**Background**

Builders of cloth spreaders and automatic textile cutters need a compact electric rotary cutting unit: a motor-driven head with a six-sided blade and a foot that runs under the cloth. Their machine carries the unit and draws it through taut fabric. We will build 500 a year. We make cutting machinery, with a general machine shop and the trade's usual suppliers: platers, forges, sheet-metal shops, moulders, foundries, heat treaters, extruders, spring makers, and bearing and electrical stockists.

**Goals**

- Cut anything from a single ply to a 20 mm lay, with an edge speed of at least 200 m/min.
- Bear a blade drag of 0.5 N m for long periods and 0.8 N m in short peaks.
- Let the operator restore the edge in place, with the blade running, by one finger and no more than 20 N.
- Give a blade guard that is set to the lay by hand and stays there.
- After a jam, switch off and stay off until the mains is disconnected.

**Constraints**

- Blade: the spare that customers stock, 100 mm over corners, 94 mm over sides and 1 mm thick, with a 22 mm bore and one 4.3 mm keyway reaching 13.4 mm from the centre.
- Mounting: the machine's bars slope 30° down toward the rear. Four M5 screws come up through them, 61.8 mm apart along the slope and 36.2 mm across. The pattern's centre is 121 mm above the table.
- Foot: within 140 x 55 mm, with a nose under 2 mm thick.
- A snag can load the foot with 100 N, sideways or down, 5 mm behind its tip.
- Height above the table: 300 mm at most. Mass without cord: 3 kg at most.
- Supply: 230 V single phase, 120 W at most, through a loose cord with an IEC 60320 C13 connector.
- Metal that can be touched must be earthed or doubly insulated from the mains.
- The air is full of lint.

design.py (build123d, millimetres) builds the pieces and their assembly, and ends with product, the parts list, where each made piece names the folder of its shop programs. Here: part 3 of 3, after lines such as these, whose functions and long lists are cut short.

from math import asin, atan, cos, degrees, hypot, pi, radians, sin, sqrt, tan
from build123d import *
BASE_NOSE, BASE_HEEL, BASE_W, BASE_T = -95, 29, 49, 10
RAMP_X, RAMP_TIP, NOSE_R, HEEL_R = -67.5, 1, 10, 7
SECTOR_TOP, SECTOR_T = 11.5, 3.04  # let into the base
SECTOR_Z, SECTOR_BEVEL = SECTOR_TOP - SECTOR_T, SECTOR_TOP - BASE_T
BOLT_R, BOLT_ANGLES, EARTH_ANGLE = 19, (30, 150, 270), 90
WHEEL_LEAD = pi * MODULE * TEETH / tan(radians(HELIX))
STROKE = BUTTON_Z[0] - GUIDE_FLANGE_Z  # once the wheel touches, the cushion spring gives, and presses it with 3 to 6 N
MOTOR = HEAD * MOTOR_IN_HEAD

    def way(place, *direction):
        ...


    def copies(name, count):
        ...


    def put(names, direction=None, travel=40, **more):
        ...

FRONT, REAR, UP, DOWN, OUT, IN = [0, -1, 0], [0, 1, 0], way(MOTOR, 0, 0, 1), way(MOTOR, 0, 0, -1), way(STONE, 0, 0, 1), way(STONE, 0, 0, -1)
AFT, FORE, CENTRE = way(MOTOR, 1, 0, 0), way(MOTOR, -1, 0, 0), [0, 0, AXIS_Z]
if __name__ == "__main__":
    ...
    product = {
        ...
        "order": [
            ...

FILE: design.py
            {"group": "motor", "steps": [
                put("Lower cover-1"), put(copies("Bolt insert", 3) + copies("Mounting insert", 4), DOWN),
                put("Earth spacer-1", DOWN), put(["Earth terminal-1", "Earth sleeve-1"], UP), put("Earth washer-1", UP), put("Earth screw-1", UP),
                put("Grease shield-1", UP), put("Wave washer-1", UP),
                {"group": "rotor", "steps": [
                    put("Rotor shaft-1"), put("Shaft liner-1", UP, 100), put("Armature core-1", UP, 100), put("Commutator-1", UP),
                    # Wound on its shaft, fused to the bars and impregnated; then the commutator is skimmed and the rotor balanced on its journals, with no program
                    put("Armature winding-1", in_place="wound"), put("Fan-1", DOWN, 80),
                    put(["Upper bearing inner-1", "Upper bearing outer-1"], UP), put(["Lower bearing inner-1", "Lower bearing outer-1"], DOWN, 60),
                    put("Worm-1", DOWN), put("Spring pin-1", FRONT)]},
                put("@rotor", UP, 110),
                {"group": "stator", "steps": [put("Shell-1"), put("Flux ring-1", UP, 70), put(copies("Magnet", 2), UP, 70)]},  # magnetised in place
                put("@stator", UP, 110), put(copies("Lower cover screw", 4), DOWN),
                put("Upper cover-1", UP), put("Brush holder-1", AFT), put("Brush holder-2", FORE), put(copies("Brush holder screw", 4), UP, 50),
                put(copies("Upper cover screw", 4), UP, 60), put("Bearing adjuster-1", UP), put("Lock screw-1", UP),
                *[put([f"Brush {part}-{k}" for part in ("carbon", "spring", "lead", "cap")], side, 60) for k, side in ((1, AFT), (2, FORE))],
                put(copies("Contact clip", 2), UP), put("Supply board-1", UP), put(copies("Board screw", 2), UP), put("Motor protector-1", UP, 50), put("Air screen-1", UP),
                {"group": "cap", "steps": [
                    put("Cap-1"), put(["Inlet-1", *copies("Inlet pin", 3)], FORE), put(copies("Inlet screw", 2), FORE), put(["Switch-1", "Rocker-1"], UP)]},
                put("@cap", UP, 50), put(copies("Cap screw", 4), UP)]},
            put("@motor", UP, 100),
            *[{"put": [name], "path": [way(MOTOR, 0, 0, -drop), way(MOTOR, 0, 50 if a < 180 else -50, 0)]}
              for names, drop in (([*copies("Split washer", 3), "Earth washer-2"], 1), ([*copies("Head bolt", 3), "Earth bolt-1"], 12.5))
              for name, a in zip(names, (*BOLT_ANGLES, EARTH_ANGLE))],
            {"group": "wheel", "steps": [put("Hub-1"), put("Worm wheel-1", REAR), put("Wheel bush-1", REAR), put(["Hub bearing inner-1", "Hub bearing outer-1"], FRONT), put("Ring nut-1", FRONT)]},
            put("@wheel", FRONT, 35, lead=WHEEL_LEAD, at=CENTRE), put("Wheel screw-1", FRONT), put("Felt ring-1", FRONT),
            {"put": ["Blade-1"], "path": [[0, -7, 0], [-120, 0, 0]]}, put("Blade nut-1", FRONT),
            {"group": "base", "steps": [
                put("Base-1"), put(["Holder pin-1", *copies("Foot dowel", 2)], [0, 0, 1]),
                {"group": "holder", "steps": [
                    put("Counter-blade-1"), put("Carbide edge-1", [0, 0, 1]), put("Counter-blade holder-1", FRONT), put("Counter-blade screw-1", REAR)]},
                put("@holder", [0, 0, 1]), put("Holder spring-1", FRONT), put("Grub screw-1", FRONT), put("Release screw-1", REAR)]},
            put("@base", [0, 0, -1]), put(copies("Foot screw", 3), [0, 0, -1]),
            {"put": ["Sector-1"], "path": [[0, 0, SECTOR_T - SECTOR_BEVEL + 0.2], [0, -50, 0]]}, put("Sector screw-1", [0, 0, -1]),
            put("Front guard-1", [-1, 0, 0], 80), put("Shim-1", [0, 0, -1], 20), put("Disc spring-1", REAR), put("Disc spring-2", REAR), put("Pivot screw-1", REAR),
            {"group": "oiler", "steps": [put("Rear guard-1"), put("Oiler spring-1", REAR), put("Oiler felt-1", REAR)]},
            {"put": ["@oiler"], "path": [[0, -0.5, 0], way(MOTOR, 0, 0, -3), [0, -60, 0]]}, put(copies("Guard screw", 2), FRONT),
        ],
        "show": [
            {"move": {"guard": 35}, "seconds": 1},
            {"move": {"switch": 20}, "light": True, "seconds": 0.4},
            {"move": {"motor": 5040}, "seconds": 2.4, "steady": True},
            {"move": {"sharpen": STROKE, "motor": 6300}, "seconds": 0.6, "steady": True},
            {"move": {"emery": 1080, "motor": 8820}, "seconds": 1.2, "steady": True},
            {"move": {"sharpen": 0, "motor": 10080}, "seconds": 0.6, "steady": True},
            {"move": {"switch": 0, "guard": 0}, "light": False, "seconds": 0.8},
        ],
        "stands": False,
        "mounted": copies("Mounting insert", 4),
        "part_of": "automatic textile cutting machine",
        "spec": {
            "volts": 230, "watts": 90, "grams": 2550,
            "loads": [{"joint": "blade", "newton_metres": 0.8},  # the peak of a cut; 90 W give about 0.55 for long
                      *[{"on": "Base-1", "newtons": 100, "way": push, "at": [BASE_NOSE + 5, 0, RAMP_TIP]} for push in (REAR, [0, 0, -1])]],
        },
    }
